**Hand-over after the customer visit: tracked cleaning robot for solar panels**

The customer is a specialist maker that sells to cleaning contractors through dealers. Its contractors now wash panels by hand with poles. They want a radio-controlled robot on tracks that drives on the glass and brushes it wet. Planned volume is 200 a year.

What they need:

- Clean at least 1,000 mm in one pass.
- Ready to work, stay within 1,000 mm long, 1,500 mm wide and 200 mm high (the van's shelf), and 40 kg.
- Come apart by hand, so that every piece passes a 700 mm wide roof door.
- Drive at 43 m/min on slopes up to 5 degrees, 24 up to 15 and 12 up to 20, on wet glass.
- Run 3.5 hours on a battery that is changed on the roof without tools.
- Cross panel frames that stand up to 15 mm above the glass.
- Never drive off an edge by itself. It must stand still on the slope without power, and have an emergency stop.
- Take a safety rope at the rear. The rope may pull 3 kN when it stops a fall.
- Answer its radio at 250 m.
- Work outdoors in sun and spray, from 0 to 50 °C, to IP65.

What it must connect to:

- Water comes by 8 mm tube at 2 to 6 bar. The tap is on the supply hose.
- Some dealers fit their own hose swivel on top, with M6 screws.

Dealers repair with ordinary hand tools and keep few spares. They expect worn bristles and tracks to be replaced in their own workshop, and they want to set the brush deeper as it wears. A faulty sensor or motor should come out alone, without a new cable harness.

Processes and suppliers are open.

**Design reasoning**

**What wet glass allows**

1. *Grip sets the limit, not power.* I plan for 35 kg. At 20° gravity pulls 35 × 9.81 × sin 20° = 117 N. With an assumed wet grip of 0.4 the tracks, if they carry the whole weight, hold 35 × 9.81 × cos 20° × 0.4 = 129 N. Only 12 N is left, so the controller measures the slope and refuses more than 20°.

2. *The other load cases.* On dry glass, at a grip of 0.8, the robot pushes at most 275 N. The rope's 3 kN is by far the largest load, so it gets a bar of its own.

**One floating brush, ahead of the tracks**

3. *One roller, 127 mm across, with 1,104 mm of bristles.* A second head at the rear would add about 9 kg and make the robot 346 + 412 + 346 = 1,104 mm long, which breaks both the 40 kg and the 1,000 mm limits.

4. *The head hangs on two hooks and floats.* A rigid head would lift the tracks or crush the bristles at every frame. This one rises 12° about its hook pins. Two M6 screws limit how far it sinks: 5 mm of bristle engagement as set, up to 15.6 mm for worn bristles. Spring plungers keep the hooks on their pins, and pulling two rings frees the head.

5. *The brush motor lies behind the roller.* In line outside the end plate, motor and plug would stand 137 mm beyond the side flap and keep the brush away from walls. A 12:1 gearmotor drives the roller by 06B chain, 12 teeth to 12, at 3,600 / 12 = 300 rpm. Its rated 4 N m gives 4 / 0.0635 = 63 N at the bristle tips.

6. *Water runs inside the front rail.* Eight nozzles 138 mm apart cover 8 × 138 = 1,104 mm, the bristles' length.

**Tracks that spread the weight**

7. *HTD 8M belts, 90 mm wide, 153 teeth, on 50-tooth wheels 412 mm apart.* Four toothed rollers a side, in two rocking bogies, carry the span between the wheels. Without them the weight would stand on the belt under the wheels alone.

8. *Front wheels drive.* Each has a 200 W motor, 25:1 gear and spring brake. The units are 148 mm long and lie in line across the nose, with 46 mm between them. The battery stands at the rear and balances the head.
   - Slope: 117 / 2 × 0.0637 = 3.7 N m a side.
   - Turning on dry glass: 0.8 × 343 × 0.412 / 4 / 0.468 × 0.0637 = 3.8 N m.
   - Brush at its rated 63 N: 63 / 2 × 0.0637 = 2.0 N m.
   - Together 9.5 N m, against 11.7 rated and 23.3 peak.
   - Brake: 1 × 25 = 25 N m a side.

9. *The shaft is held on both sides of the wheel.* With both runs taken at the full pull, a stalled belt loads the wheel with 2 × 23.3 / 0.0637 = 732 N. Between the 6003 and 6901 bearings that bends the shaft most at the hub's outer end, by 732 × 49 / 103 × 58 = 20,200 N mm. At the key seat (259 mm³) this is 78 MPa, and about 104 MPa with the torque. Stainless 303 yields from about 205 MPa; fatigue at the key seat's notch is still to be worked out. Six steel sleeves drive the acetal wheel at 23,300 / (6 × 13) = 299 N each, or 2.5 MPa on the acetal.

10. *Screws tension the idler, not springs.* In forward drive the tight run passes round the idler, and a spring soft enough to help would yield and let teeth jump. The price is that tension follows the temperature. From 20 to 50 °C the acetal wheels and aluminium frame outgrow the steel cord by about 1.4 mm. The pull that this adds to belt, shaft and bearings isn't in the sums above, and must be worked out before release.

**A closed hull, with the rope behind it**

11. *A folded tub between two 3 mm side plates, welded.* The side plates carry gearmotors, track rods and hook pins. Both ends of the tub fold level with the side decks, so one flat foam gasket seals the cover. Ten M4 screws draw it onto standoffs, which set the squeeze from 4.5 to 3 mm.

12. *The rope eye sits on a 40 × 30 × 3 mm box bar, welded through both side plates behind the sealed wall.* Taken as simply supported, 3,000 × 342 / 4 = 256,500 N mm. At the eye's holes that gives 256,500 × 21 / 48,700 = 111 MPa. A sleeve inside keeps the nut from crushing the bar.

**Power, radio and edges**

13. *Battery: 25.2 V × 40 Ah = 1,008 Wh.* At an estimated mean of 250 W this lasts 4 h. The pack lifts out through a hatch that shuts on a spring plunger.

14. *Four downward ultrasonic sensors.* The front pair stands about 115 mm ahead of the front axle, outside the tracks. The rear pair stands 118 mm behind the idler. With 60 ms of delay and a grip of 0.4, the stopping distances are 127, 88 and 72 mm at the three speed limits. At the first, the axle runs about 12 mm past the edge, while the rollers still carry the robot.

15. *The stop button cuts the coil circuit of the contactor and the brakes.* The antenna stands outside the metal hull.

16. *Leads on the outside end in plugs.* The brush cable leaves the front wall in a loop, which lets the head float. It runs along the rear rail to a splitter for the front sensors. Each sensor and the brush motor has its own plug.

**How 200 a year are made**

- *Hull, covers, end plates:* laser-cut and folded 5052, 1.5 to 3 mm. No press tools are needed. Most bends have an inner radius of one thickness.
- *Rails and bars:* sawn 6063 box and tube, drilled. The front rail is a folded channel that holds the spray line.
- *Shafts, rods, axles:* turned stainless 303. The seal's land is ground.
- *Hubs and housings:* 6061, turned or milled.
- *Wheels and rollers:* turned acetal. Their grooves are drilled, then milled to size.
- *Gaskets, skirt, flaps:* cut flat from foam and EPDM.
- *Bought:* belts, gearmotors, battery, drivers, sensors, chain, bearings, bristle sleeves, fittings.

**Assembly and service**

1. Weld the hull, then press in nuts and standoffs.
2. Fit gearmotors, shafts, hubs and drive wheels, then rods and bogies.
3. Lay each idler in its belt and slide both on. Bolt on the outer plates, tighten the outer bearing housings last, and tension.
4. Fit rope eye, switches and rear sensors, then lower in the wired tray.
5. Lay the gasket and screw down the cover.
6. Build the head, hook it on, set its height and plug it in. The battery goes in last.

To change bristles, lay the head on a bench and take off the hood, the idle end plate and one collar bolt. The six sleeves slide off, and the chain drive stays in place.

**Check against the brief**

- Cleaning width: met, 1,104 mm.
- Size: met, 913 × 1,330 × 173 mm, over rope eye, skid noses, flaps and hatch. A dealer's swivel adds height; the roof leaves it 42 mm below the limit of 200.
- Mass: 35 kg by estimate; to be weighed.
- Roof door: met, the chassis is 636 mm wide over its tension tabs, and the head goes through end first.
- Speed: met as far as the gear goes. 3,000 / 25 × 50 × 8 mm = 48 m/min, which the controller caps at 43, 24 and 12. A 30:1 gear would give only 40.
- 20° on wet glass: missed. The margin is 12 N, and weight on the bristles or drag from brush and flaps can use it up. The tracks need a facing with more grip: at least (117 + 63) / 323 = 0.56 with the brush at its rated 63 N, and more for the weight that the bristles take off the tracks. That weight must be measured, and the facing found by trial on wet glass. With the brush on, 15° takes (89 + 63) / 332 = 0.46, so at a grip of 0.4 that slope is missed too.
- 3.5 h: to be tested; 4 h by estimate.
- Battery change without tools: met, the 134 × 200 mm pack lifts by its handle through a 140 × 208 mm opening.
- 15 mm frames: clearance met as set, with 17.9 mm under the skids. At the deepest brush setting only 2.5 mm is left, so two acetal noses reach ahead of the front rail, through notches in the skirt. They start 16.5 mm above the glass even then, and lift the head. The climb on wet glass is to be tested.
- Edges: missed when reversing at a slant; the rest is to be tested, above all with the real grip and centre of mass. With a grip of 0.56 from the new facing, the longest stop takes 43 mm of delay and 56 mm of braking, 99 mm in all. That is within the sensors' 115 and 118 mm, so they stay behind the brush, which can then clean up to the edge. In reverse the brush pushes toward the edge, so the controller stops it together with the tracks. Reversing at a slant isn't covered: the rear pair stands 139 mm inside the tracks' outer edges, so a track reaches an edge more than 40° off square first. These two sensors must move outward.
- Standing without power: the brakes hold 25 N m against 3.7; grip at 20° is to be tested.
- Emergency stop: met by the button on the robot; a stop by radio is to be tested.
- Rope: met by calculation for a straight pull, 111 MPa in the bar, whose 6063-T6 yields from about 160 MPa. If the welds clamp its ends, they see 3,000 × 342 / 8 × 20 / 81,400 = 32 MPa, against about 65 in the softened metal. The eye is a swivel eye, rated for 500 kg, or 4.9 kN, in every direction; a plain one of its size is rated at 45° for only 240 kg, or 2.4 kN. A slanted pull is to be tested.
- Radio: receiver rated for 300 m; to be tested on site.
- IP65: to be tested.
- 0 to 50 °C: missed at the upper end. The hull is closed, and under a dark cover the pack's protection might end a run early in full sun above about 35 °C. Cover and hatch are therefore white. The heat that still builds up at 50 °C must be worked out, and the pack chosen for it.
- Water and swivel: connections met, with an 8 mm push-in inlet and five M6 threads under the roof. The spray line is to be tested at 6 bar.
- Dealer service: met with hand tools, though a track motor comes out only once the top cover and its outer plate are off. Belt tension must be reset with the season.

The model that follows has neither the facing with more grip nor the pack for 50 °C yet. I hold back its release until both are found, the rear sensors are moved, the belt's pull in the heat and the shaft's fatigue strength are known, and the stop at an edge, the grip at 20° and the rope eye are proven.

design.py (build123d, millimetres) builds the pieces and their assembly, and ends with product, the parts list, where each made piece names the folder of its shop programs. Its other words: bodies: what moves as one, the first standing still; joins: how the copies of a body hold; joints: a tree, each at 0 in the pose drawn; stops: copies that meet at the end of a range; couples: gears, screws, belts and cables; rolls: how it runs on the floor; cables: drawn only; order: each copy with the way it comes from, and how far; show: about six seconds of the product at work; along: threaded on before the wire is fixed; yearly: how many are made in a year; spec: the ratings, loads, sizes and flows of such a product; drives: what moves each axis; tolerances: datums, sizes and fits that matter, by piece. Part 1 of 4:

FILE: design.py
"""Tracked solar panel cleaning robot. x is forward, y to the left, and the origin lies on the floor under the front axle."""

import math
from functools import cache

from build123d import *


LEFT, RIGHT = SIDES = (1, -1)
UP, DOWN, AHEAD, ASTERN = (0, 0, 1), (0, 0, -1), (1, 0, 0), (-1, 0, 0)
sin, cos, tan = (lambda a, f=f: f(math.radians(a)) for f in (math.sin, math.cos, math.tan))

# Sheet, holes and fits
SKIN, SHEET, PLATE = 1.5, 2, 3  # the brake bends them to an inner radius of one thickness
FOAM, FOAM_GAP = 4, 2.7  # gaskets of soft closed-cell EPDM, free and squeezed
DECK_FOAM, DECK_GAP = 4.5, 3  # likewise, where the cover is screwed down on standoffs
SEAM = 0.2  # gap in a folded corner that is welded
CLEAR = {3: 3.4, 4: 4.5, 5: 5.5, 6: 6.6}  # ISO 273
CLINCH = {3: (4.2, 6.3, 1.5), 4: (5.4, 7.9, 2), 5: (6.4, 8.7, 2), 6: (8.7, 11, 4)}  # shank, body, height
RIVET_NUT = {3: (5, 7), 4: (6, 8), 5: (7, 9), 6: (9, 11)}  # countersunk: body, length when set
RIVET_FOLD = (2.5, 1.2)  # the bulge behind the wall: over the body, and thick
SUNK_HEAD = 9  # ISO 10642 M4
STANDOFF_D, STANDOFF_H = {3: 4.2, 4: 7.1}, 8
BEARINGS = {"608": (8, 22, 7), "6901": (12, 24, 6), "6001": (12, 28, 8), "6003": (17, 35, 10)}  # ISO 15, sealed
KEY_DEPTH = {4: (2.5, 1.8), 5: (3, 2.3)}  # DIN 6885: in the shaft, in the hub
SLIP = 0.02  # off a shaft that slides into its bore
TIGHT = 0.01  # on a journal that a bearing is pressed onto
GRIP, SOFT_GRIP = 0.01, 0.09  # off a bore that a bearing is pressed into, in aluminium and in acetal
LEAD = 0.5  # lead-in chamfer
EDGE_BREAK, EDGE_ROUND = 0.3, 0.7  # chamfer and radius that the programs cut on the open edges of sheet that is too long for the tumbler

# Track belt: HTD 8M with a guide rib, and a herringbone facing slit into pads
PITCH, BELT_TEETH, WHEEL_TEETH, ROLLER_TEETH = 8, 153, 50, 18
CORD, BELT_BACK, BELT_W = 0.7, 2.2, 90
TOOTH_R, TOOTH_H, TOOTH_ROOT = 2.59, 3.38, 0.76  # ISO 13050 H8M
GROOVE_D, GROOVE_DEEP, GROOVE_TIP = 5.4, 3.6, 0.9  # the pulley's groove for that tooth, and the radius of its lips
RIB_W, RIB_H, RIB_SLOT_W, RIB_SLOT_H = 8, 5, 9, 6
PAD, PAD_SLIT, FLAT_PADS, BENT_PADS = 4, 2.5, 8, 4
TREAD_ROWS, TREAD_ZIGS, TREAD_SWING = 7, 16, 4
TREAD_W, TREAD_DEEP = 3, 1.2
SPLICE_FOOT = 1  # what is left under the slanted slit in which two lengths of facing meet
FLAT_SPLICES, BENT_SPLICES = (10, 19), (0, 10)  # the pads that have it
WHEEL_R, ROLLER_R = (teeth * PITCH / math.tau - CORD for teeth in (WHEEL_TEETH, ROLLER_TEETH))
WHEELBASE = (BELT_TEETH - WHEEL_TEETH) * PITCH / 2
AXLE_Z = WHEEL_R + BELT_BACK + PAD
FLAT_PAD_L, BENT_PAD_ANGLE = WHEELBASE / FLAT_PADS - PAD_SLIT, 180 / BENT_PADS - math.degrees(PAD_SLIT / AXLE_Z)

# Hull
HULL_Y, HULL_LOW, FLOOR_Z = 171, 21, 24
DECK_Z, DECK_Y, DECK_CORNER = 116.5, 151, 8
STERN_X, BOW_X = -454, 107
WALL_TOP, WALL_LEAN = (57, 100.3), 28
TRANSOM_X = -450
LAND_X, DECK_END = 13, -469  # both ends of the tub fold aft, level with the decks, so that the gasket has one flat land all round
CROSS_X, CROSS_TOP, CROSS_LIP = (-70, -270), 110, 12
GROMMET_Y, GROMMET_Z, GROMMET_HOLE, GROMMET_BORE = (135, 0, -135), 84, 30, 24
DECK_SCREWS = [(16 - 151 * k, side * 158.5) for side in SIDES for k in range(4)]
TRANSOM_SCREWS = [(-461, side * 60) for side in SIDES]
COVER_SCREWS = DECK_SCREWS + TRANSOM_SCREWS
DECK_GASKET_X, DECK_GASKET, DECK_GASKET_R = -221.5, (494, 332), 4
DECK_OPENING_X, DECK_OPENING, DECK_GASKET_HOLE = -220, (467, 2 * DECK_Y), 7.5
DRAINS, DRAIN_STEM, DRAIN_D = [(-430, side * 137) for side in SIDES], 4, 20  # umbrella valves under the floor let water out, and none in
DRAIN_HOLE, DRAIN_HOLE_R = 3, 5.5
SWITCH_AT, ANTENNA_AT, PANEL_HOLE = (-120, 88), (120, 80), 22  # in the rear wall
STOP_AT, STOP_SIZE, STOP_NECK = (0, 88), (80, 40, 45), 12  # midway between the tracks, and proud of them
WHIP_D, WHIP_L, WHIP_OUT = 10, 83, 28
GLAND_Y, GLAND_Z, GLAND_D = 154, 75, 12
SOCKET_Y, VENT_Y, SOCKET_DOWN = 35, -24, 26
SOCKET_D, SOCKET_PITCH = 20, 21
SOCKET_FLANGE, VENT_D = 28, 16
PLUG_L, PLUG_CLAMP = 56, (10, 24, 8)

# Edge sensors: the front pair leads the tracks from outside them, on the head, and the rear pair trails them from between them, on a bar
SENSOR_D, SENSOR_THREAD, SENSOR_L, SENSOR_NUT = 18, 34, 46, 4
SENSOR_OUTLET, SENSOR_PLUG = (11, 0, 40), (8, 6, 10, 28)  # IEC 61076-2-104 M8: its thread and how deep, and the plug's size
FRONT_SENSOR_Y, FRONT_SENSOR_OUT = 330, 16
REAR_SENSOR_X, REAR_SENSOR_Y, REAR_SENSOR_OUT = -530, 140, 24
BRACKET_W, BRACKET_TOP, BRACKET_LOW = 42, -5, -27
BRACKET_FOOT, BRACKET_HOLE = 31, 16
BRACKET_SCREWS = [(way * 13.5, -11) for way in (-1, 1)]
ARM_W, ARM_SCREWS = 30, (28, 48)  # the plates that carry the rear pair; their screws, ahead of the sensor

# The controller reads its tilt sensor and limits the speed, so that the robot stops short of an edge on wet glass
SPEED_LIMITS = {5: 43, 15: 24, 20: 12}  # up to so many degrees of slope, so many m/min; on steeper slopes it doesn't drive

# The rear bar is welded through both side plates, and carries the eye for the safety rope
STERN_BAR_X, STERN_BAR_Z, STERN_BAR_SIZE, STERN_BAR_WALL = -492, 44, (40, 30), 3
LUG_RIM = 8  # of the side plate, round the bar
EYE_D, EYE_L, EYE_COLLAR, EYE_RING = 12, 60, 30, (30, 54)  # M12 swivel eye
EYE_HOLE, EYE_WASHER = 13, (37, 3)  # ISO 7093: the washer bears on the bar's top and bottom walls
EYE_SLEEVE, EYE_SLEEVE_HOLE = 18, 18.5  # the sleeve enters by the rear wall, and keeps the nut from crushing the bar
ROPE_LOAD = 3000  # newtons, as the rope stops a fall of a metre

# Top cover and hatch; the sizes are those inside the sheet
ROOF_Z, ROOF_X, ROOF_Y = 156, -34, 121
NOSE_FALL, NOSE_L, SIDE_FALL = 30, 105, 52
RIM_Y, RIM_R = 170, 4  # the flat frame that the cover is welded onto
RIM_OPENING = (-446, 6, 145)  # its rear edge, front edge and half width
ROOF_TOP = ROOF_Z + SKIN
LAMP_DOWN, LAMP_SIZE, LAMP_LENS = 52, (14, 122), 1.5
LAMP_BODY = (8, 116, 5)  # behind the lens
SWIVEL_SCREWS = [(-256, 0), (-219, -45), (-178, -20), (-178, 20), (-219, 45)]
HATCH_X, HATCH_Z = -367.5, 171
HATCH_SIZE = (162, 229, HATCH_Z - ROOF_TOP - FOAM_GAP)
OPENING_X, OPENING_SIZE, OPENING_R = -366, (140, 208), 4  # inside the coaming
COAMING_H = HATCH_Z - FOAM_GAP - ROOF_Z
HATCH_GASKET, HATCH_GASKET_HOLE = (158, 224), (122, 192)
HINGE_X, HINGE_Z, HINGE_Y = -279, 166, 76
HINGE_L, HINGE_R, HINGE_PIN = 27, 5.5, 5
HINGE_BASE_SCREWS, HINGE_LEAF_SCREWS, HINGE_LEAF_Z, HATCH_OPEN = (6, 21), (-14, -22), 164.5, 130
KEEPER_X, KEEPER_TOP, KEEPER_W, KEEPER_FOOT = -468, 167, 30, 9  # it carries the hatch's plunger, outside the seal
CATCH_W, CATCH_TOP, CATCH_KNEE = 20, 154.5, 146
CATCH_RAMP, CATCH_L = 25, 9.7
LATCH_Z, LATCH_GAP = 133, 1

# Battery and electrics
BATTERY_X, BATTERY_SIZE, BATTERY_STEP, BAY_H = -366, (134, 200, 135), (46, 44, 58), 30
BATTERY_Z = FLOOR_Z + 2 * SHEET
BATTERY_PLUG = (BATTERY_X + 44, -78, BATTERY_Z + BATTERY_SIZE[2] - BATTERY_STEP[2])
GRIP_WELL, GRIP_BAR, GRIP_DOWN = (80, 100, 42), (26, 12), 2  # the pack's handle bridges a well above its middle
HOLD_PAD, HOLD_PAD_R = (24, 50, 12), 4
TRAY_X, TRAY_SIZE, TRAY_Z = -172, (176, 296), FLOOR_Z + STANDOFF_H
TRAY_TOP = TRAY_Z + SHEET
TRAY_POSTS = [(TRAY_X + x, y) for x in (-78, 78) for y in (-140, 140)]
DRIVERS, DRIVER_SIZE = [(-115, 84, 90), (-115, -84, 90), (-134, 0, 0)], (96, 60, 28)
HEAT_PAD = (70, 56, 6.5)  # it leads a driver's heat from the tray into the floor
CONTACTOR_AT, CONTACTOR_SIZE = (-218, -112, 0), (68, 32, 40)
FUSE_AT, FUSE_SIZE = (-218, -68, 0), (68, 22, 20)
CONTROL_FUSE_AT, CONTROL_FUSE_SIZE = (-218, -42, 0), (56, 16, 18)
BUS_AT, BUS_SIZE = (-164, -84, 90), (96, 28, 20)
RECEIVER_AT, RECEIVER_SIZE = (-222, -12, 0), (60, 30, 14)
EAR, EAR_T = 11, 3  # the lugs by which these units are screwed down
BOARD_AT, BOARD_SIZE, BOARD_T = (-198, 88), (90, 110), 1.6
BOARD_HOLES = [(x, y) for x in (-40, 40) for y in (-50, 50)]
BOARD_Z = TRAY_Z + STANDOFF_H
BOARD_PLUGS = {
    "supply": (-37, 36), "stop": (-37, 23), "contactor": (-37, 10), "lamp": (-37, -3), "left brake": (-37, -16), "right brake": (-37, -29),
    "left driver": (37, 30), "right driver": (37, 8), "brush driver": (37, -14), "receiver": (37, -34),
    "sensor 1": (22, -47), "sensor 2": (7, -47), "sensor 3": (-8, -47), "sensor 4": (-23, -47),
}

# Track frames
ROD_L, ROD_D, ROD_STUD = 120, 10, 13
ROD_FLATS, ROD_FLAT_L = 8, 8  # for a spanner
ROD_RISE, ROD_PITCH, ROD_MID = 22.2, 74, -215
INNER_Y = HULL_Y + PLATE
OUTER_Y, TRACK_Y = INNER_Y + ROD_L, INNER_Y + ROD_L / 2
PIVOTS = [(ROD_MID + ROD_PITCH, -ROD_RISE), (ROD_MID - ROD_PITCH, -ROD_RISE)]
RODS = [(ROD_MID + k * ROD_PITCH, ROD_RISE) for k in (1, 0, -1)] + [(ROD_MID, -ROD_RISE)]
GUARD_X, GUARD_L, GUARD_LOW = -208, 473, -32
GUARD_TOP, GUARD_LIP, GUARD_CORNER = 37, 15, 5
GUARD_R, GUARD_EYE = 45, 16
WINDOWS, WINDOW_H = [(ROD_MID + 116, 69), (ROD_MID, 116), (ROD_MID - 116, 69)], 30
TAB_X, TAB_W, TAB_OUT, TAB_SCREW = -377, 38, 21, 12.5

# Wheels and their drive
WHEEL_W, WHEEL_WEB, WHEEL_DISH, WHEEL_TURN = 88, 32, 106, 2 * 360 / WHEEL_TEETH
LIGHT_D, LIGHT_R, HUB_SCREW_R = 22, 36, 13
WEB_IN, WEB_OUT = TRACK_Y - WHEEL_WEB / 2, TRACK_Y + WHEEL_WEB / 2
HUB_D, HUB_L, HUB_BORE, HUB_KEY = 38, 28, 15, 25
HUB_SINK, HUB_THREAD = 12, 17  # the hub centres the wheel
LIMITER_D, LIMITER_BORE, LIMITER_L = 6, 4.3, 25  # steel sleeves take the screws' pull off the acetal, and drive it
LIMITER_HOLE, LIMITER_SEAT, LIMITER_SINK = 5.9, 6.2, LIMITER_L - WHEEL_WEB + HUB_SINK  # in the wheel and in the hub
HUB_Y = WEB_IN + HUB_SINK - HUB_L
GEAR_SIDE, GEAR_L, MOTOR_L = 80, 56, 62
BRAKE_D, BRAKE_L = 62, 30
GEAR_SPIGOT, GEAR_SPIGOT_H, GEAR_SCREW_R = 50, 6, 35
GEAR_BORE, GEAR_KEY, TRACK_RATIO = 15, 22, 25
CARRIER_D, CARRIER_FLANGE, CARRIER_BOSS = 82, 7, 46
CARRIER_L, CARRIER_SEAT = 27, 6  # it ends 1 mm short of the hub, which keeps jets and grit off the seal
SEAL_D, SEAL_W = 20, 7  # DIN 3760 AS lip seal 20 x 35 x 7 on a ground land
SHAFT_Y, END_PLAY = 146, 0.4
CUP_D, CUP_L, CUP_SCREW_R = 42, 9, 16.5
CUP_SCREW_HOLE = 4.8  # ISO 273 coarse: the housing finds its place on the shaft, and is tightened last

# Idlers
IDLER_FLAT, IDLER_COLLAR, IDLER_END = 10, 16, 316
IDLER_TRAVEL = (-3.5, 10)
BLOCK_X, BLOCK_SIZE, BLOCK_SCREW = -411, (46, 34, 12), 11
SLOT_PLAY = 0.1
TENSION_L, TENSION_PITCH, LOCK_NUT = 40, 0.8, 2.7
DRAW_L, DRAW_Y = 35, INNER_Y + BLOCK_SIZE[2] / 2  # the screw that draws the inner end of the axle back
SLEEVE_BORE = 12.2

# Bogies
ROLLER_W, BOGIE_SPAN, BOGIE_W = 60, 37, 64
BOGIE_END, BOGIE_BOSS, BOGIE_SWING = 9, 10, 4
ROLLER_Z = PAD + BELT_BACK + ROLLER_R
BOGIE_DROP = AXLE_Z - ROD_RISE - ROLLER_Z
BUSH_D, BUSH_END, BUSH_L, BUSH_PLAY = 16, 13.5, 71, 0.2
CLIP_GROOVE, CLIP_W, CLIP_D, CLIP_T, CLIP_MOUTH = 8, 1.1, 16, 1, 6.5  # DIN 6799
ROLLER_BORE, AXLE_SHOULDER, AXLE_THREAD = 18, 10, 10
SPACER_D, SPACER_BORE = 12, 8.2

# Brush head. Its own frame has u forward and w up, from the middle of its end plates
HEAD_DIP, HEAD_FLOAT = 7, (-12, 6.5)  # the lower end is the deepest that the height screws can be set, for worn bristles
HEAD_SET = 2  # as they are set, the head sinks so far onto them, and the bristles engage 5 mm
BRUSH_R, BRUSH_DROP = 63.5, 1.5  # the brush's axis lies low in the frame, to clear the hood
HOOK_X, BRUSH_U, BRUSH_W = 87, 142, -9
HOOK_Z = BRUSH_R + BRUSH_DROP + BRUSH_U * sin(HEAD_DIP) - BRUSH_W * cos(HEAD_DIP)
HEAD = Pos(HOOK_X, 0, HOOK_Z) * Rot(0, HEAD_DIP, 0) * Pos(BRUSH_U, 0, BRUSH_W)
FRAME_U, RAIL_W, RAIL_LIP = 88, 19, 20
RAIL_Y, RAIL_SCREW_U = 598.5, 76.5
END_Y, END_LIP_Y, CORNER_Y = 602, 582, 590
LAP_PLAY, LAP_LEAD = 0.6, 0.4  # an end plate slides onto the rails with so much room below them, which its lower screws close
END_LOW = RAIL_W + LAP_PLAY + PLATE
HOOD_R, HOOD_DROP, HOOD_Y = 73, 5, 581.5
HOOD_EDGE, HOOD_FLAT, CAP_W = 86, 2, 36
HOOD_SCREWS = [565 * k / 3 for k in (-3, -1, 1, 3)]
HITCH_SIZE, HITCH_WALL, HITCH_L = (20, 60), 3, 414
HITCH_W, HITCH_TOP = -7, 15  # its screws, and its top above them
HITCH_SCREWS, HITCH_ACCESS = (-150, -60, 60, 150), 12
HEIGHT_Y, HEIGHT_DOWN, HEIGHT_L = HULL_Y + PLATE / 2, 52, 20  # the M6 screws that set the brush's depth, from the hook pins
HEIGHT_HEAD, HEIGHT_LOCK, HEIGHT_ROOM, HEIGHT_BACK = (10, 4), 3, 4.6, 1.5  # head, lock nut, and the travel in and out
HITCH_U = BRUSH_U - FRAME_U - HITCH_SIZE[0]  # the bar's back, from the hook pins
REST_U = HITCH_U - HEIGHT_LOCK - HEIGHT_ROOM - HEIGHT_HEAD[1]  # the side plates' edges on which the screws' heads rest, likewise
HOOK_T, HOOK_R, HOOK_THROAT, HOOK_LOW = 8, 16, 240, -38
HOOK_PIN_D, HOOK_PIN_L = 10, 10
PILOT_D, PILOT_L = 7, 2.5  # it locates the hook pin in the side plate
HOOK_Y = INNER_Y + 1.5  # room for what two weldments stray
LOCK_R, LOCK_ANGLE, LOCK_PIN = 19, -72, 5
LOCK_HOLE, LOCK_LIFT, LOCK_SPARE = 6, 8, 2  # the slot runs on by so many degrees, so that the pin never carries the head
LOCK_BODY, LOCK_THREAD = 25, 10
RING_D, RING_WIRE, RING_SWING = 21, 2, 35
CORE_D, CORE_WALL, CORE_Y = 40, 2, 570
PLUG_D, PLUG_IN, PLUG_HOLLOW = 35.8, 55, (25, 37)  # bonded into the core in a fixture that lines up both journals
CROSS_PIN, CROSS_PIN_Y = 5, 561
SLEEVES, SLEEVE_L, SLEEVE_D = 6, 184, 50
SLEEVE_ROOM = 6  # in all, between the collars: the sleeves float on the core, and grow in the sun
BRISTLE_ROWS, CORE_PLAY = 30, 0.4
DOG_W, DOG_L, DOG_PLAY = 14, 16, 0.4  # each sleeve keys into the next, and the last into a collar
COLLAR_D, COLLAR_L = 52, 22
STUB_NECK, STUB_END, STUB_HOLE = 15, 634, 16
FLANGE_PITCH, FLANGE_D, FLANGE_EAR = 42, 29, 12  # brush bearing housing
FLANGE_T, FLANGE_BORE, SEAT_PLAY = 9, 20, 1.2  # the outer rings float by so much
CHAIN_PITCH, CHAIN_ROLLER, CHAIN_INSIDE = 9.525, 6.35, 5.72  # ISO 606 06B
CHAIN_PLATE, SPROCKET_TEETH, CHAIN_SPAN = 8.2, 12, 12
SPROCKET_R = CHAIN_PITCH / 2 / sin(180 / SPROCKET_TEETH)
SPROCKET_Y, SPROCKET_L, SPROCKET_T = 613, 25, 5.3
SPROCKET_HUB, SPROCKET_SCREW = 25, 15
SPROCKET_KEY, SPROCKET_KEY_Y = 16, 624.5
MOTOR_U = -CHAIN_SPAN * CHAIN_PITCH
BRUSH_MOTOR_D, BRUSH_GEAR_L, BRUSH_MOTOR_L = 45, 52, 98
BRUSH_SPIGOT, BRUSH_SCREW_R = 22, 19
BRUSH_RATIO, MOTOR_SHIFT = 12, (-4, 0.5)  # from where a new chain is taut, the motor slides back for 2.3 % of wear
MOTOR_PLUG, MOTOR_SOCKET_L = (17, 10, 21, 45), 12  # M17 x 1: its thread and how deep, and the plug's size
CASE_R, CASE_NOSE, CASE_REAR, CASE_EDGE = 28.5, 2, -143, 1.5
GUIDE_U, GUIDE_Y, GUIDE_SIZE = -60, -620, (124, 28)  # the strip on which the chain's slack run slides
GUIDE_SCREWS = [(way * 36, -8) for way in (-1, 1)]  # beside the chain
CASE_POSTS, POST_L = (-76, -36), 35
CASE_Y = END_Y + PLATE + POST_L
SHROUD_U, SHROUD_Y, SHROUD_TONGUE = -86.5, -435.5, -126
SHROUD_LIP, SHROUD_SCREW = 7.5, (-134, -628)
SHROUD_TAB, SHROUD_TAB_W, SHROUD_NOTCH = (-422, 11), 14, 28  # the tab's screw lies above the motor's plug
RUBBER = 2
SKIRT_Y, SKIRT_TOP, SKIRT_KNEE = 620, -4, -20
SKIRT_FLARE, SKIRT_L, SKIRT_SCREW_W = 15, 30, -11
SKIRT_SCREWS, STRIP_W, STRIP_L = [146 * k for k in range(-4, 5)], 15, 1194
SKID_Y, SKID_W, SKID_SCREW, SKID_SEAT = 562, 28, 8, 12  # the skids' noses, which lift the head onto a frame; their screws' heads lie inside the ramp
SKID_SOLE = [(-RAIL_LIP, -31.5), (6, -25.5), (32, -5)]  # from the front rail's face; 2.8, 2.6 and 16.5 above the glass at the deepest setting
SKID_SCREWS = [side * SKID_Y + way * SKID_SCREW for side in SIDES for way in (-1, 1)]
FLAP_Y, FLAP_X, FLAP_OUT = 598, (114, 316), (646, 665)
FLAP_R, FLAP_SCREWS = 11, (-64, 0, 64)
BAR_SIZE, BAR_NOSE = (140, 15, 10), 6  # the bar that carries a flap is the head's skid
BAR_SCREWS, BAR_RECESS, BAR_SINK = (-40, 40), 10, 2  # the screws' heads lie so far inside its sole
FLAP_STRIP_W = 8
BAR_Y, FLAP_SCREW_W = FLAP_Y - BAR_SIZE[1] / 2, -END_LOW - FLAP_STRIP_W / 2
PIPE_D, PIPE_BORE, PIPE_IN = 8, 5, 12  # 8 mm push-in fittings
FITTING_D, FITTING_L = 15, 40
PIPE_U = FRAME_U - SHEET - FITTING_D / 2
TEE_SCREW, TEE_TOP, CLAMP_Y = 9, 22, 36
CLAMP_RISE, CABLE_CLAMPS = 9, (-350, -278)  # a P-clip, and the splitter that the front sensors' leads leave
SPLITTER_SIZE, SPLITTER_W = (16, 24), (-12, 5.5)
NOZZLES, NOZZLE_H, NOZZLE_MOUTH = [138 * (k - 3.5) for k in range(8)], 5, 3
STEM_D, STEM_L, STEM_HOLE = 6, 12, 6.2  # 6 mm push-in stem, which the tee's O-ring seals
PEG_D, PEG_OFF, PEG_HOLE = 2.8, 6.5, 3  # a peg in the rail aims each fan at the brush


# Places


def ring(radius, count, start=0):
    return [(radius * cos(start + 360 * k / count), radius * sin(start + 360 * k / count)) for k in range(count)]


def outward(side, x, y, z):
    """A place on the left or right whose z points away from the middle, and whose x is forward."""
    return Pos(x, side * y, z) * Rot(-90 * side, 0, 0)


def track(side, y, x=0, rise=0):
    return outward(side, x, y, AXLE_Z + rise)


def head(side, y, u=0, w=0):
    return HEAD * outward(side, u, y, w)


def on_axis(side, y, u=0):
    """Level with the brush's axis."""
    return head(side, y, u, -BRUSH_DROP)


FLIP, FORWARD, REARWARD = Rot(180, 0, 0), Rot(0, 90, 0), Rot(0, -90, 0)
WALL = Pos(WALL_TOP[0], 0, WALL_TOP[1]) * Rot(0, 90 - WALL_LEAN, 0)  # on the front wall: x runs down it, z out of it
NOSE = Pos(ROOF_X, 0, ROOF_Z) * Rot(0, NOSE_FALL, 0)  # likewise, under the nose
FORE, ABOVE = (cos(HEAD_DIP), 0, -sin(HEAD_DIP)), (sin(HEAD_DIP), 0, cos(HEAD_DIP))  # in the head
BRACKET_BEND = 90 - HEAD_DIP - HEAD_SET  # the front sensors stand plumb while the brush works
LOCK = (LOCK_R * cos(LOCK_ANGLE), LOCK_R * sin(LOCK_ANGLE))  # the plunger, from the hook pin


def transom(y, z, out=0):
    return Pos(TRANSOM_X - out, y, z) * REARWARD


def on_tray(x, y, turn):
    return Pos(x, y, TRAY_TOP) * Rot(0, 0, turn)


def ears(size):
    return [(way * (size[0] - EAR + 1) / 2, 0) for way in (-1, 1)]


UNITS = [*[(at, DRIVER_SIZE) for at in DRIVERS], (CONTACTOR_AT, CONTACTOR_SIZE), (FUSE_AT, FUSE_SIZE), (CONTROL_FUSE_AT, CONTROL_FUSE_SIZE), (BUS_AT, BUS_SIZE), (RECEIVER_AT, RECEIVER_SIZE)]
UNIT_SCREWS = [tuple((on_tray(*at) * Pos(ear)).position)[:2] for at, size in UNITS for ear in ears(size)]
BOARD_POSTS = [(BOARD_AT[0] + x, BOARD_AT[1] + y) for x, y in BOARD_HOLES]
SOCKET_SCREWS = [(SOCKET_DOWN + x, SOCKET_Y + y) for x, y in ring(SOCKET_PITCH / math.sqrt(2), 4, 45)]
STOP_SCREWS = [(STOP_AT[0] + y, STOP_AT[1]) for y, _ in ears(STOP_SIZE)]
ROLLERS = [x + way * BOGIE_SPAN for x, _ in PIVOTS for way in (1, -1)]


# Features; each works on the piece that is being built


def polygon(plane, points):
    with BuildSketch(plane) as outline:
        Polygon(*points, align=None)
    return outline.sketch


def leaf(plane, t, points):
    """A flat of sheet, with its underside in the plane."""
    extrude(polygon(plane, points), amount=t, dir=plane.z_dir)
    return plane


def box(x0, y0, x1, y1):
    return [(x0, y0), (x1, y0), (x1, y1), (x0, y1)]


def bend(plane, a, b, t, angle, radius=None):
    """Bends the sheet up by angle along its edge from a to b (the sheet lies to the left). Gives the plane in which it goes on."""
    radius = radius or t
    a, b, up = plane.from_local_coords(a), plane.from_local_coords(b), plane.z_dir
    along = (b - a).normalized()
    axis = Axis(a + up * (radius + t), -along) if angle > 0 else Axis(a - up * radius, along)
    revolve(Face(Wire.make_polygon([a, b, b + up * t, a + up * t])), axis, abs(angle))
    swung = lambda v: v.rotate(Axis((0, 0, 0), axis.direction), abs(angle))
    return Plane(axis.position + swung(a - axis.position), x_dir=swung(along.cross(up)), z_dir=swung(up))


def flange(plane, a, b, t, angle, leg, radius=None):
    """A bend that goes on with a flat. leg is that flat's length, or its outline: x away from the bend, y from a toward b. Gives the flat's plane."""
    return leaf(bend(plane, a, b, t, angle, radius), t, leg if isinstance(leg, list) else box(0, 0, leg, math.dist(a, b)))


def clipped(leg, wide, corner):
    """The outline of a flange whose outer corners are cut off."""
    return [(0, 0), (leg - corner, 0), (leg, corner), (leg, wide - corner), (leg - corner, wide), (0, wide)]


def pan(size, t, angle):
    """A tray with four flanges and lapped corners; size is taken inside."""
    x, y, leg = size[0] / 2 - t, size[1] / 2 - t, size[2] - t
    corners = box(-x, -y, x, y)
    leaf(Plane.XY, t, corners)
    for k, (a, b) in enumerate(zip(corners, corners[1:] + corners[:1])):
        lap = t - SEAM if k % 2 else 2 * t
        flange(Plane.XY, a, b, t, angle, box(0, -lap, leg, math.dist(a, b) + lap))


def holes(plane, points, d, depth):
    """Round holes that reach depth to both sides of the plane."""
    with BuildSketch(plane) as circles:
        with Locations(*points):
            Circle(d / 2)
    extrude(circles.sketch, amount=depth, both=True, mode=Mode.SUBTRACT)


def spin(profile, mode=Mode.ADD):
    """Revolves a profile of (diameter, z) about z."""
    revolve(polygon(Plane.XZ, [(d / 2, z) for d, z in profile]), Axis.Z, mode=mode)


def stepped(z, *steps, lead=LEAD):
    """The profile of a shaft from z on, for steps of (diameter, z of its end); all outer corners are chamfered."""
    sizes, profile = [0, *(d for d, _ in steps), 0], [(0, z)]
    for before, after, (d, end) in zip(sizes, sizes[2:], steps):
        first, last = (min(lead, (d - other) / 4) for other in (before, after))
        profile += [(d - 2 * first, z), (d, z + first)] if first > 0 else [(d, z)]
        profile += [(d, end - last), (d - 2 * last, end)] if last > 0 else [(d, end)]
        z = end
    return [*profile, (0, z)]


def bore(z, *steps, lead=LEAD):
    """Cuts a stepped bore right through, with a chamfer at both mouths."""
    profile = [(0, z), (steps[0][0] + 2 * lead, z)]
    for k, (d, end) in enumerate(steps):
        profile += [(d, z + lead * (k == 0)), (d, end - lead * (k == len(steps) - 1))]
        z = end
    spin([*profile, (steps[-1][0] + 2 * lead, z), (0, z)], Mode.SUBTRACT)


@cache
def blind_thread(d, depth):
    """What drill and tap take out, from z = 0 down."""
    core = {4: 3.3}[d]
    with BuildPart() as hole:
        spin([(0, 0), (d, 0), (d, -depth), (core, -depth), (core, -depth - 3), (0, -depth - 4)])
    return hole.part


@cache
def sunk_hole(d, across, depth):
    """A hole with a 90 degree countersink, from z = 0 down."""
    with BuildPart() as hole:
        spin([(0, 0), (across, 0), (d, (d - across) / 2), (d, -depth), (0, -depth)])
    return hole.part


def drill(hole, *places):
    with Locations(*places):
        add(hole, mode=Mode.SUBTRACT)


def rivet_holes(d, *places, wall=SHEET):
    body = RIVET_NUT[d][0]
    drill(sunk_hole(body, body + 1, wall), *places)


def key_seat(d, z, width, length):
    """A closed seat for a DIN 6885 A key, on the +x side of a shaft."""
    with BuildSketch(Plane.YZ.offset(d / 2 - KEY_DEPTH[width][0])) as seat:
        with Locations((0, z)):
            SlotOverall(length, width, rotation=90)
    extrude(seat.sketch, amount=width, mode=Mode.SUBTRACT)


def keyway(d, width, z0, z1):
    extrude(polygon(Plane.XY.offset(z0), box(0, -width / 2, d / 2 + KEY_DEPTH[width][1], width / 2)), amount=z1 - z0, mode=Mode.SUBTRACT)


def hexagon(across, z0, z1, mode=Mode.ADD):
    extrude(polygon(Plane.XY.offset(z0), ring(across / 2 / cos(30), 6)), amount=z1 - z0, mode=mode)


def block(x0, y0, z0, x1, y1, z1, radius=0, mode=Mode.ADD):
    with BuildSketch(Plane.XY.offset(z0)) as base:
        with Locations(((x0 + x1) / 2, (y0 + y1) / 2)):
            RectangleRounded(x1 - x0, y1 - y0, radius) if radius else Rectangle(x1 - x0, y1 - y0)
    extrude(base.sketch, amount=z1 - z0, mode=mode)


def barrel(d, z0, z1, inside=0, mode=Mode.ADD):
    spin([(inside, z0), (d, z0), (d, z1), (inside, z1)], mode)


def mirrored(shape):
    with BuildPart() as piece:
        add(shape)
        mirror(about=Plane.XZ, mode=Mode.REPLACE)
    return piece.part


# Standard parts


@cache
def make_button_screw(d, length):
    """ISO 7380"""
    across, high, key = {3: (5.7, 1.65, 2), 4: (7.6, 2.2, 2.5), 5: (9.5, 2.75, 3), 6: (10.5, 3.3, 4)}[d]
    with BuildPart() as screw:
        with BuildSketch(Plane.XZ):
            with BuildLine():
                rim, top = (across / 2, 0.15 * high), (0.22 * across, high)
                Polyline(top, (0, high), (0, -length), (0.4 * d, -length), (d / 2, 0.1 * d - length), (d / 2, 0), (across / 2, 0), rim)
                RadiusArc(top, rim, 0.6 * across)
            make_face()
        revolve(axis=Axis.Z)
        hexagon(0.9 * key, 0.4 * high, high, Mode.SUBTRACT)
    return screw.part


@cache
def make_cap_screw(d, length):
    """ISO 4762"""
    across, key = {4: (7, 3), 5: (8.5, 4), 6: (10, 5)}[d]
    with BuildPart() as screw:
        spin([(0, -length), (0.8 * d, -length), (d, 0.1 * d - length), (d, 0), (across, 0), (across, 0.9 * d), (0.9 * across, d), (0, d)])
        hexagon(key, 0.45 * d, d, Mode.SUBTRACT)
    return screw.part


@cache
def make_sunk_screw(length):
    """ISO 10642 M4; its top lies at z = 0."""
    with BuildPart() as screw:
        add(sunk_hole(4, SUNK_HEAD - 0.04, length))
        hexagon(2.5, -1.8, 0, Mode.SUBTRACT)
    return screw.part


@cache
def make_hex_screw(d, across, high, length):
    """ISO 4017"""
    with BuildPart() as screw:
        add(make_nut(d, across, high))
        spin([(0, -length), (0.76 * d, -length), (d, 0.12 * d - length), (d, high), (0, high)])
    return screw.part


@cache
def make_set_screw(d, length):
    """ISO 4026"""
    with BuildPart() as screw:
        spin([(0, -length), (0.77 * d, -length), (d, 0.12 * d - length), (d, 0), (0, 0)])
        hexagon(d / 2, -2, 0, Mode.SUBTRACT)
    return screw.part


@cache
def make_nut(d, across, high, collar=0):
    """ISO 4032, ISO 4035 and panel nuts; with a collar, ISO 10511."""
    with BuildPart() as nut:
        hexagon(across, 0, high)
        edge = across * (1 / cos(30) - 1) / 2 * tan(30)
        spin([(0, 0), (across, 0), (across / cos(30) + 0.1, edge), (across / cos(30) + 0.1, high - edge), (across, high), (0, high)], Mode.INTERSECT)
        if collar:
            spin([(0, high), (0.94 * across, high), (0.8 * across, high + collar), (0, high + collar)])
        barrel(d, 0, high + collar, mode=Mode.SUBTRACT)
    return nut.part


@cache
def make_clinch_nut(d):
    shank, body, high = CLINCH[d]
    with BuildPart() as nut:
        spin([(d, -0.9), (shank, -0.9), (shank, 0), (body, 0), (body, high), (d, high)])
    return nut.part


@cache
def make_rivet_nut(d, wall=SHEET):
    """As set; it lies flush with z = 0."""
    body, length = RIVET_NUT[d]
    with BuildPart() as nut:
        add(sunk_hole(body, body + 1, length))
        barrel(body + RIVET_FOLD[0], -wall - RIVET_FOLD[1], -wall)
        barrel(d + 0.4, -wall, 0, mode=Mode.SUBTRACT)
        barrel(d, -length, 0, mode=Mode.SUBTRACT)
    return nut.part


@cache
def make_tube(d, inside, length):
    with BuildPart() as tube:
        barrel(d, 0, length, inside)
    return tube.part


@cache
def make_bearing_ring(name, outer):
    d, outside, width = BEARINGS[name]
    race = d + 0.32 * (outside - d)
    with BuildPart() as bearing:
        if outer:
            spin([(race + 0.6, 0), *stepped(0, (outside, width), lead=0.3)[1:-1], (race + 0.6, width)])
        else:
            barrel(race, 0, width)
            bore(0, (d, width), lead=0.3)
    return bearing.part


@cache
def make_key(width, length):
    """DIN 6885 A; it stands on x = 0 and runs along z."""
    with BuildPart() as key:
        with BuildSketch(Plane.YZ):
            SlotOverall(length, width, rotation=90)
        extrude(amount=width)
    return key.part


@cache
def make_e_clip():
    """DIN 6799"""
    half = CLIP_MOUTH / 2
    with BuildPart() as clip:
        barrel(CLIP_D, 0, CLIP_T, CLIP_GROOVE)
        extrude(polygon(Plane.XY, [(0, -half), (2.5, -half), (9, -5.5), (9, 5.5), (2.5, half), (0, half)]), amount=CLIP_T, mode=Mode.SUBTRACT)
    return clip.part


@cache
def make_grommet(hole, inside, wall):
    with BuildPart() as grommet:
        spin([(inside, -2), (hole + 4, -2), (hole + 4, 0), (hole, 0), (hole, wall), (hole + 4, wall), (hole + 4, wall + 2), (inside, wall + 2)])
    return grommet.part


@cache
def make_drain_valve():
    """Its umbrella lies under z = 0, and its barb above the floor."""
    with BuildPart() as valve:
        spin([(0, -1.5), (DRAIN_STEM + 2, -1.5), (DRAIN_D, -0.5), (DRAIN_D, 0), (DRAIN_STEM, 0), (DRAIN_STEM, SHEET), (DRAIN_STEM + 1.5, SHEET), (2, SHEET + 3), (0, SHEET + 3)])
    return valve.part


@cache
def make_rope_eye():
    """A swivel eye with a long shank; its collar seats on z = 0. The ring turns toward the rope, and is drawn as one with the shank."""
    inner, outer = EYE_RING
    with BuildPart() as eye:
        spin([(0, -EYE_L), (EYE_D - 2, -EYE_L), (EYE_D, 1 - EYE_L), (EYE_D, 0), (EYE_COLLAR, 0), (EYE_COLLAR, 4), (EYE_COLLAR - 10, 10), (0, 10)])
        with Locations(Pos(0, 0, outer / 2 + 1) * FORWARD):
            Torus((inner + outer) / 4, (outer - inner) / 4)
    return eye.part


@cache
def make_lead_plug(d, deep, across, length):
    """A moulded plug whose ring screws onto a socket of diameter d; its mouth lies on z = 0."""
    with BuildPart() as plug:
        spin(stepped(0, (across, 0.4 * length), (0.8 * across, 0.85 * length), (0.55 * across, length), lead=0.3))
        barrel(d, 0, deep, mode=Mode.SUBTRACT)
    return plug.part


@cache
def make_cable_gland():
    """M12 x 1.5"""
    with BuildPart() as gland:
        spin([(6.5, -8), (GLAND_D, -8), (GLAND_D, 5.5), (16.7, 5.5), (16.7, 17), (GLAND_D, 22), (6.5, 22)])
        hexagon(15, 0, 3.5)
        barrel(6.5, 0, 3.5, mode=Mode.SUBTRACT)
    return gland.part


# Tracks. The pieces have z across the robot, pointing outward


def belt_point(run):
    """The foot of the belt tooth that lies run along the pitch line from the belt's foremost point; x points out of the belt."""
    radius = WHEEL_R + CORD
    quarter, half = radius * math.pi / 2, BELT_TEETH * PITCH / 2
    way, run = (1, run) if run <= half else (-1, 2 * half - run)
    straight = min(max(run - quarter, 0), WHEELBASE)
    angle = (run - straight) / radius
    return Pos(-straight, 0) * Rot(0, 0, way * math.degrees(angle)) * Pos(WHEEL_R, 0)


def belt_tooth():
    """It stands on x = 0 and points to -x; its back lies in the belt."""
    middle = Vector(TOOTH_R - TOOTH_H, 0)
    root = Vector(-TOOTH_ROOT, math.sqrt((TOOTH_R + TOOTH_ROOT) ** 2 - (middle.X + TOOTH_ROOT) ** 2))
    flank = middle + (root - middle) * TOOTH_R / (TOOTH_R + TOOTH_ROOT)
    with BuildSketch(mode=Mode.PRIVATE) as tooth:
        with BuildLine():
            ThreePointArc(flank, (-TOOTH_H, 0), (flank.X, -flank.Y))
            for way in (1, -1):
                RadiusArc((flank.X, way * flank.Y), (0, way * root.Y), -way * TOOTH_ROOT)
            Polyline((0, root.Y), (BELT_BACK / 2, root.Y), (BELT_BACK / 2, -root.Y), (0, -root.Y))
        make_face()
    return tooth.sketch


@cache
def make_track_belt():
    tooth = belt_tooth()
    with BuildPart() as belt:
        with BuildSketch(Plane.XY.offset(-BELT_W / 2)):
            with Locations((-WHEELBASE / 2, 0)):
                SlotCenterToCenter(WHEELBASE, 2 * (WHEEL_R + BELT_BACK))
                SlotCenterToCenter(WHEELBASE, 2 * WHEEL_R, mode=Mode.SUBTRACT)
            with Locations(*[belt_point(k * PITCH) for k in range(BELT_TEETH)]):
                add(tooth)
        extrude(amount=BELT_W)
        with BuildSketch():
            with Locations((-WHEELBASE / 2, 0)):
                SlotCenterToCenter(WHEELBASE, 2 * WHEEL_R + BELT_BACK)
                SlotCenterToCenter(WHEELBASE, 2 * (WHEEL_R - RIB_H), mode=Mode.SUBTRACT)
        extrude(amount=RIB_W / 2, both=True)
    return belt.part


def herringbone(place):
    """Cuts one zigzag groove across a pad, at a place on its face: x out of it, y along the belt."""
    line = [(TREAD_SWING * (k % 2 - 0.5), BELT_W * (k / TREAD_ZIGS - 0.5)) for k in range(TREAD_ZIGS + 1)]
    groove = [(y + TREAD_W / 2, z) for y, z in line] + [(y - TREAD_W / 2, z) for y, z in reversed(line)]
    extrude(polygon(Plane(place * Plane.YZ.offset(-TREAD_DEEP).location), groove), amount=2 * TREAD_DEEP, mode=Mode.SUBTRACT)


def splice(floor, length):
    """Cuts a slit from corner to corner of a pad, from x = floor outward."""
    y, z = length / 2 - 2 * PAD_SLIT, BELT_W / 2
    slit = [(y + PAD_SLIT, z), (y, z), (-y - PAD_SLIT, -z), (-y, -z)]
    extrude(polygon(Plane.YZ.offset(floor), slit), amount=AXLE_Z + 1, dir=AHEAD, mode=Mode.SUBTRACT)


@cache
def make_flat_pad():
    with BuildPart() as pad:
        block(0, -FLAT_PAD_L / 2, -BELT_W / 2, PAD, FLAT_PAD_L / 2, BELT_W / 2)
        for k in range(TREAD_ROWS):
            herringbone(Pos(PAD, (FLAT_PAD_L - 2) * ((k + 0.5) / TREAD_ROWS - 0.5)))
    return pad.part


@cache
def make_spliced_flat_pad():
    with BuildPart() as pad:
        add(make_flat_pad())
        splice(SPLICE_FOOT, FLAT_PAD_L)
    return pad.part


def bent_layer(thick):
    revolve(polygon(Plane.XZ.rotated((0, 0, -BENT_PAD_ANGLE / 2)), box(AXLE_Z - PAD, -BELT_W / 2, AXLE_Z - PAD + thick, BELT_W / 2)), Axis.Z, BENT_PAD_ANGLE)


@cache
def make_bent_pad():
    """A pad where the belt lies round a wheel."""
    with BuildPart() as pad:
        bent_layer(PAD)
        for k in range(TREAD_ROWS):
            herringbone(Rot(0, 0, (BENT_PAD_ANGLE - 2) * ((k + 0.5) / TREAD_ROWS - 0.5)) * Pos(AXLE_Z, 0))
    return pad.part


@cache
def make_spliced_bent_pad():
    with BuildPart() as pad:
        add(make_bent_pad())
        splice(0, 2 * (AXLE_Z - PAD) * sin(BENT_PAD_ANGLE / 2))
        bent_layer(SPLICE_FOOT)
    return pad.part


def grooves(radius, teeth):
    return ring(radius - GROOVE_DEEP + GROOVE_D / 2, teeth)


def groove_lip(radius):
    """The centre of the radius that leads from the rim into the groove on +x, on its +y side."""
    floor, lip, apart = radius - GROOVE_DEEP + GROOVE_D / 2, radius - GROOVE_TIP, GROOVE_D / 2 + GROOVE_TIP
    x = (floor**2 + lip**2 - apart**2) / (2 * floor)
    return Vector(x, math.sqrt(lip**2 - x**2))


def cut_teeth(radius, teeth, width):
    """HTD 8M: round grooves with rounded lips."""
    middle, lip = Vector(grooves(radius, teeth)[0]), groove_lip(radius)
    flank, land = middle + (lip - middle).normalized() * GROOVE_D / 2, lip.normalized() * radius
    with BuildSketch(mode=Mode.PRIVATE) as groove:
        with BuildLine():
            ThreePointArc(flank, (radius - GROOVE_DEEP, 0), (flank.X, -flank.Y))
            for way in (1, -1):
                RadiusArc((flank.X, way * flank.Y), (land.X, way * land.Y), -way * GROOVE_TIP)
            Polyline(land, (radius + 1, land.Y), (radius + 1, -land.Y), (land.X, -land.Y))
        make_face()
    with BuildSketch(Plane.XY.offset(-width / 2)) as pattern:
        with PolarLocations(0, teeth):
            add(groove.sketch)
    extrude(pattern.sketch, amount=width, mode=Mode.SUBTRACT)


def pulley_blank(radius, width):
    """A rim with the slot for the belt's guide rib."""
    low = radius - RIB_SLOT_H
    spin([(0, -width / 2), (2 * radius, -width / 2), (2 * radius, -RIB_SLOT_W / 2), (2 * low, -RIB_SLOT_W / 2),
          (2 * low, RIB_SLOT_W / 2), (2 * radius, RIB_SLOT_W / 2), (2 * radius, width / 2), (0, width / 2)])


def bearing_seats(name, width, through):
    _, outside, deep = BEARINGS[name]
    bore(-width / 2, (outside - SOFT_GRIP, deep - width / 2), (through, width / 2 - deep), (outside - SOFT_GRIP, width / 2))


def wheel_blank(drives, stock=0):
    """A drive wheel or an idler as it leaves the lathe."""
    with BuildPart() as wheel:
        pulley_blank(WHEEL_R, WHEEL_W)
        for way in (-1, 1):
            if stock:
                barrel(2 * (WHEEL_R + stock), way * RIB_SLOT_W / 2, way * WHEEL_W / 2)
            barrel(WHEEL_DISH, way * WHEEL_WEB / 2, way * WHEEL_W / 2, mode=Mode.SUBTRACT)
        if drives:
            bore(-WHEEL_WEB / 2, (HUB_D + 0.1, HUB_SINK - WHEEL_WEB / 2), (HUB_BORE + 0.5, WHEEL_WEB / 2))
        else:
            bearing_seats("6001", WHEEL_WEB, 24)
    return wheel.part


@cache
def make_drive_wheel():
    with BuildPart() as wheel:
        add(wheel_blank(True))
        cut_teeth(WHEEL_R, WHEEL_TEETH, WHEEL_W)
        holes(Plane.XY, ring(LIGHT_R, 6), LIGHT_D, WHEEL_W)
        holes(Plane.XY, ring(HUB_SCREW_R, 6, 30), LIMITER_HOLE, WHEEL_W)
    return wheel.part


@cache
def make_idler_wheel():
    with BuildPart() as wheel:
        add(wheel_blank(False))
        cut_teeth(WHEEL_R, WHEEL_TEETH, WHEEL_W)
        holes(Plane.XY, ring(LIGHT_R, 6), LIGHT_D, WHEEL_W)
    return wheel.part


def roller_blank(stock=0):
    with BuildPart() as roller:
        pulley_blank(ROLLER_R, ROLLER_W)
        for way in (-1, 1) if stock else ():
            barrel(2 * (ROLLER_R + stock), way * RIB_SLOT_W / 2, way * ROLLER_W / 2)
        bearing_seats("608", ROLLER_W, ROLLER_BORE)
    return roller.part


@cache
def make_roller():
    with BuildPart() as roller:
        add(roller_blank())
        cut_teeth(ROLLER_R, ROLLER_TEETH, ROLLER_W)
    return roller.part


@cache
def make_roller_axle():
    with BuildPart() as axle:
        journal, _, width = BEARINGS["608"]
        spin(stepped(-BOGIE_W / 2, (journal - SLIP, width - ROLLER_W / 2), (AXLE_SHOULDER, ROLLER_W / 2 - width), (journal - SLIP, BOGIE_W / 2), lead=0.3))
        drill(blind_thread(4, AXLE_THREAD), Pos(0, 0, BOGIE_W / 2), FLIP * Pos(0, 0, BOGIE_W / 2))
    return axle.part


@cache
def make_roller_spacer():
    length = (BOGIE_W - ROLLER_W) / 2 - 0.1
    with BuildPart() as spacer:
        barrel(SPACER_D, 0, length, SPACER_BORE)
    return spacer.part


@cache
def make_bogie_plate():
    ends = [(way * BOGIE_SPAN, -BOGIE_DROP) for way in (-1, 1)]
    with BuildPart() as plate:
        with BuildSketch():
            with BuildLine(mode=Mode.PRIVATE) as arch:
                ThreePointArc(ends[0], (0, 0), ends[1])
            SlotArc(arch.edge(), 2 * BOGIE_END)
            Circle(BOGIE_BOSS)
            Polygon((-BOGIE_SPAN, -BOGIE_DROP - BOGIE_END), (BOGIE_SPAN, -BOGIE_DROP - BOGIE_END), ends[1], (0, 0), ends[0], align=None)
        extrude(amount=PLATE / 2, both=True)
        holes(Plane.XY, ends, CLEAR[4], PLATE)
        holes(Plane.XY, [(0, 0)], BUSH_END + 0.2, PLATE)
    return plate.part


@cache
def make_bogie_bush():
    with BuildPart() as bush:
        spin(stepped(-BUSH_L / 2, (BUSH_END, -BOGIE_W / 2), (BUSH_D, BOGIE_W / 2), (BUSH_END, BUSH_L / 2), lead=0.3))
        bore(-BUSH_L / 2, (ROD_D + BUSH_PLAY, BUSH_L / 2), lead=0.3)
    return bush.part

@cache
def make_spacer_rod():
    with BuildPart() as rod:
        spin(stepped(-ROD_L / 2 - ROD_STUD, (5, -ROD_L / 2), (ROD_D, ROD_L / 2), (5, ROD_L / 2 + ROD_STUD), lead=0.3))  # M5 ends
        with GridLocations(0, ROD_FLATS + ROD_D, 1, 2):
            with Locations(*[(0, 0, way * (ROD_L - ROD_FLAT_L) / 2) for way in (-1, 1)]):
                Box(ROD_D, ROD_D, ROD_FLAT_L, mode=Mode.SUBTRACT)
    return rod.part


CLIP_Z = BUSH_L / 2 + 0.2


@cache
def make_pivot_rod():
    with BuildPart() as rod:
        add(make_spacer_rod())
        for way in (-1, 1):
            barrel(2 * ROD_D, way * CLIP_Z, way * (CLIP_Z + CLIP_W), CLIP_GROOVE, Mode.SUBTRACT)
    return rod.part


@cache
def make_outer_plate_right():
    top = GUARD_TOP - 2 * PLATE
    lip = GUARD_L / 2 - GUARD_R + math.sqrt(GUARD_R**2 - top**2)
    root, leg = TAB_X, TAB_OUT - PLATE
    cut = root - 2 * PLATE - 0.5 - leg - PLATE
    with BuildPart() as plate:
        with BuildSketch():
            with Locations((GUARD_X, 0)):
                SlotOverall(GUARD_L, 2 * GUARD_R)
            Polygon(*box(-2 * WHEELBASE, GUARD_LOW, WHEELBASE, top), align=None, mode=Mode.INTERSECT)
            for x, length in WINDOWS:
                with Locations((x, 0)):
                    SlotOverall(length, WINDOW_H, mode=Mode.SUBTRACT)
            # The idler's slot runs into the lance from which the tension tab is bent
            Polygon(*box(-2 * WHEELBASE, -IDLER_FLAT / 2 - SLOT_PLAY, cut, IDLER_FLAT / 2 + SLOT_PLAY), align=None, mode=Mode.SUBTRACT)
            Polygon(*box(cut, -TAB_W / 2 - PLATE, root + PLATE, TAB_W / 2 + PLATE), align=None, mode=Mode.SUBTRACT)
            Polygon(*box(root, -TAB_W / 2, root + PLATE, TAB_W / 2), align=None)
        extrude(amount=PLATE)
        flange(Plane.XY, (GUARD_X + lip, top), (GUARD_X - lip, top), PLATE, -90, clipped(GUARD_LIP - 2 * PLATE, 2 * lip, GUARD_CORNER))
        tab = flange(Plane.XY, (root, TAB_W / 2), (root, -TAB_W / 2), PLATE, 90, clipped(leg, TAB_W, 4))
        holes(tab, [(TAB_SCREW - PLATE, TAB_W / 2)], CLINCH[5][0], PLATE)
        holes(Plane.XY, RODS + PIVOTS, CLEAR[5], PLATE)
        holes(Plane.XY, ring(CUP_SCREW_R, 4, 45), CUP_SCREW_HOLE, PLATE)
        holes(Plane.XY, [(0, 0)], GUARD_EYE, PLATE)
    return plate.part


@cache
def make_outer_plate_left():
    return mirrored(make_outer_plate_right())


BEARING_Y = INNER_Y + CARRIER_SEAT
CUP_Y, HUB_SET_SCREW = OUTER_Y - CUP_L, (HUB_L - HUB_SINK) / 2
GEAR_KEY_Y, HUB_KEY_Y = SHAFT_Y + 4 + GEAR_KEY / 2, HUB_Y + HUB_L / 2


def drive_shaft_blank(stock=0):
    """As it leaves the lathe; z is the distance from the robot's middle."""
    seat, _, width = BEARINGS["6003"]
    with BuildPart() as shaft:
        spin(stepped(SHAFT_Y, (GEAR_BORE - SLIP, BEARING_Y - 1), (seat + TIGHT, BEARING_Y + width), (SEAL_D + 2 * stock, HUB_Y),
                     (HUB_BORE - SLIP, CUP_Y), (BEARINGS["6901"][0] + TIGHT, OUTER_Y)))
    return shaft.part


@cache
def make_drive_shaft():
    with BuildPart() as shaft:
        add(drive_shaft_blank())
        key_seat(GEAR_BORE, GEAR_KEY_Y, 5, GEAR_KEY)
        key_seat(HUB_BORE, HUB_KEY_Y, 5, HUB_KEY)
    return shaft.part


@cache
def make_wheel_hub():
    with BuildPart() as hub:
        spin(stepped(0, (HUB_D, HUB_L)))
        bore(0, (HUB_BORE, HUB_L))
        keyway(HUB_BORE, 5, 0, HUB_L)
        drill(blind_thread(4, HUB_THREAD), *[(*at, HUB_L) for at in ring(HUB_SCREW_R, 6, 30)])
        holes(Plane.XY.offset(HUB_L), ring(HUB_SCREW_R, 6, 30), LIMITER_SEAT, LIMITER_SINK)
        holes(Plane.YZ.offset(-HUB_D / 2), [(0, HUB_SET_SCREW)], 4, HUB_D / 2)  # M4 set screw
    return hub.part


@cache
def make_inner_bearing_housing():
    with BuildPart() as housing:
        spin(stepped(0, (CARRIER_D, CARRIER_FLANGE), (CARRIER_BOSS, CARRIER_L)))
        bore(0, (GEAR_SPIGOT, GEAR_SPIGOT_H - PLATE + 0.5), (30, CARRIER_SEAT), (BEARINGS["6003"][1] - GRIP, CARRIER_L))
        holes(Plane.XY, ring(GEAR_SCREW_R, 4, 45), CLEAR[5], CARRIER_FLANGE)
    return housing.part


@cache
def make_outer_bearing_housing():
    _, outside, width = BEARINGS["6901"]
    with BuildPart() as housing:
        spin(stepped(0, (CUP_D, CUP_L)))
        bore(0, (outside - GRIP, width), (20, CUP_L))
        holes(Plane.XY, ring(CUP_SCREW_R, 4, 45), 4, CUP_L)  # M4
    return housing.part


@cache
def make_shaft_seal():
    """Its open side and sprung lip face out, along z, against the water; the second lip keeps grease between the two."""
    outside = BEARINGS["6003"][1]
    with BuildPart() as seal:
        spin([(outside, 0), (outside, SEAL_W), (outside - 4, SEAL_W), (outside - 4, 2.5), (SEAL_D + 5, 2.5), (SEAL_D + 4, SEAL_W - 0.5), (SEAL_D + 1.5, SEAL_W - 0.5),
              (SEAL_D - 0.6, SEAL_W - 1.7), (SEAL_D + 2, 2), (SEAL_D - 0.2, 0.4), (SEAL_D + 0.6, 0)])
    return seal.part


IDLER_Y = INNER_Y + 0.5
COLLAR_Y = INNER_Y + BLOCK_SIZE[2] + END_PLAY / 2


@cache
def make_idler_axle():
    """z is the distance from the robot's middle."""
    d = BEARINGS["6001"][0] - SLIP
    with BuildPart() as axle:
        spin(stepped(IDLER_Y, (d, COLLAR_Y), (IDLER_COLLAR, WEB_IN), (d, IDLER_END)))
        for z0, z1 in ((IDLER_Y, COLLAR_Y), (OUTER_Y - 1, IDLER_END)):
            for way in (-1, 1):
                y0, y1 = sorted((way * (IDLER_FLAT - SLOT_PLAY) / 2, way * d))
                block(-d, y0, z0, d, y1, z1, mode=Mode.SUBTRACT)
        holes(Plane.YZ, [(0, DRAW_Y)], 5, d)  # M5
    return axle.part


def distance_tube(length, d=IDLER_COLLAR, hole=SLEEVE_BORE):
    with BuildPart() as tube:
        spin(stepped(0, (d, length), lead=0.3))
        bore(0, (hole, length), lead=0.3)
    return tube.part


@cache
def make_idler_sleeve():
    return distance_tube(OUTER_Y - WEB_OUT - END_PLAY)


@cache
def make_idler_spacer():
    return distance_tube(WHEEL_WEB - 2 * BEARINGS["6001"][2])


@cache
def make_tension_block():
    """The ends of its slot are the idler's stops."""
    length, high, thick = BLOCK_SIZE
    flat = math.sqrt(BEARINGS["6001"][0] ** 2 - (IDLER_FLAT - SLOT_PLAY) ** 2)
    with BuildPart() as guide:
        with BuildSketch():
            RectangleRounded(length, high, 3)
            with Locations((sum(IDLER_TRAVEL) / 2 - WHEELBASE - BLOCK_X, 0)):
                SlotCenterToCenter(IDLER_TRAVEL[1] - IDLER_TRAVEL[0] + flat, IDLER_FLAT, mode=Mode.SUBTRACT)
        extrude(amount=thick)
        holes(Plane.XY, [(0, -BLOCK_SCREW), (0, BLOCK_SCREW)], 5, thick)  # M5
        holes(Plane.YZ.offset(-length / 2), [(0, thick / 2)], CLEAR[5], length / 2)
    return guide.part


# Gearmotors, bought. The origin is the middle of the flange, and the output points along z


@cache
def make_track_gear_case():
    half = GEAR_SIDE / 2
    with BuildPart() as case:
        block(-half, -half, -GEAR_L, half, half, 0, 9)
        spin(stepped(-1, (GEAR_SPIGOT - SLIP, GEAR_SPIGOT_H)))
        spin([(0, -GEAR_L), (14, -GEAR_L), (14, 4 - GEAR_L), (58, 4 - GEAR_L), (58, -14), (28.1, -14), (28.1, GEAR_SPIGOT_H), (0, GEAR_SPIGOT_H)], Mode.SUBTRACT)
        holes(Plane.XY, ring(GEAR_SCREW_R, 4, 45), 5, 13)  # M5
    return case.part


@cache
def make_track_gear_output():
    with BuildPart() as carrier:
        spin([(0, -40.8), (13.4, -40.8), (13.4, 4.1 - GEAR_L), (57, 4.1 - GEAR_L), (57, -14.1), (28, -14.1), (28, GEAR_SPIGOT_H), (0, GEAR_SPIGOT_H)])
        barrel(GEAR_BORE, -28, GEAR_SPIGOT_H, mode=Mode.SUBTRACT)
        keyway(GEAR_BORE, 5, -28, GEAR_SPIGOT_H)
    return carrier.part


@cache
def make_track_motor_stator():
    half, end = GEAR_SIDE / 2, -GEAR_L - MOTOR_L
    with BuildPart() as stator:
        block(-half, -half, end, half, half, -GEAR_L, 16)
        spin([(0, end), (10.1, end), (10.1, end + 9.9), (41, end + 9.9), (41, -GEAR_L - 9.9), (10.1, -GEAR_L - 9.9), (10.1, -GEAR_L), (0, -GEAR_L)], Mode.SUBTRACT)
    return stator.part


@cache
def make_track_motor_rotor():
    end = -GEAR_L - MOTOR_L
    with BuildPart() as rotor:
        spin(stepped(end - BRAKE_L + 6, (10, end + 10), (40, -GEAR_L - 10), (10, 4 - GEAR_L), (13, -41)))
    return rotor.part


@cache
def make_track_brake():
    end = -GEAR_L - MOTOR_L
    with BuildPart() as brake:
        spin(stepped(end - BRAKE_L, (BRAKE_D, end), lead=1))
        barrel(10.1, end - BRAKE_L + 5, end, mode=Mode.SUBTRACT)
    return brake.part
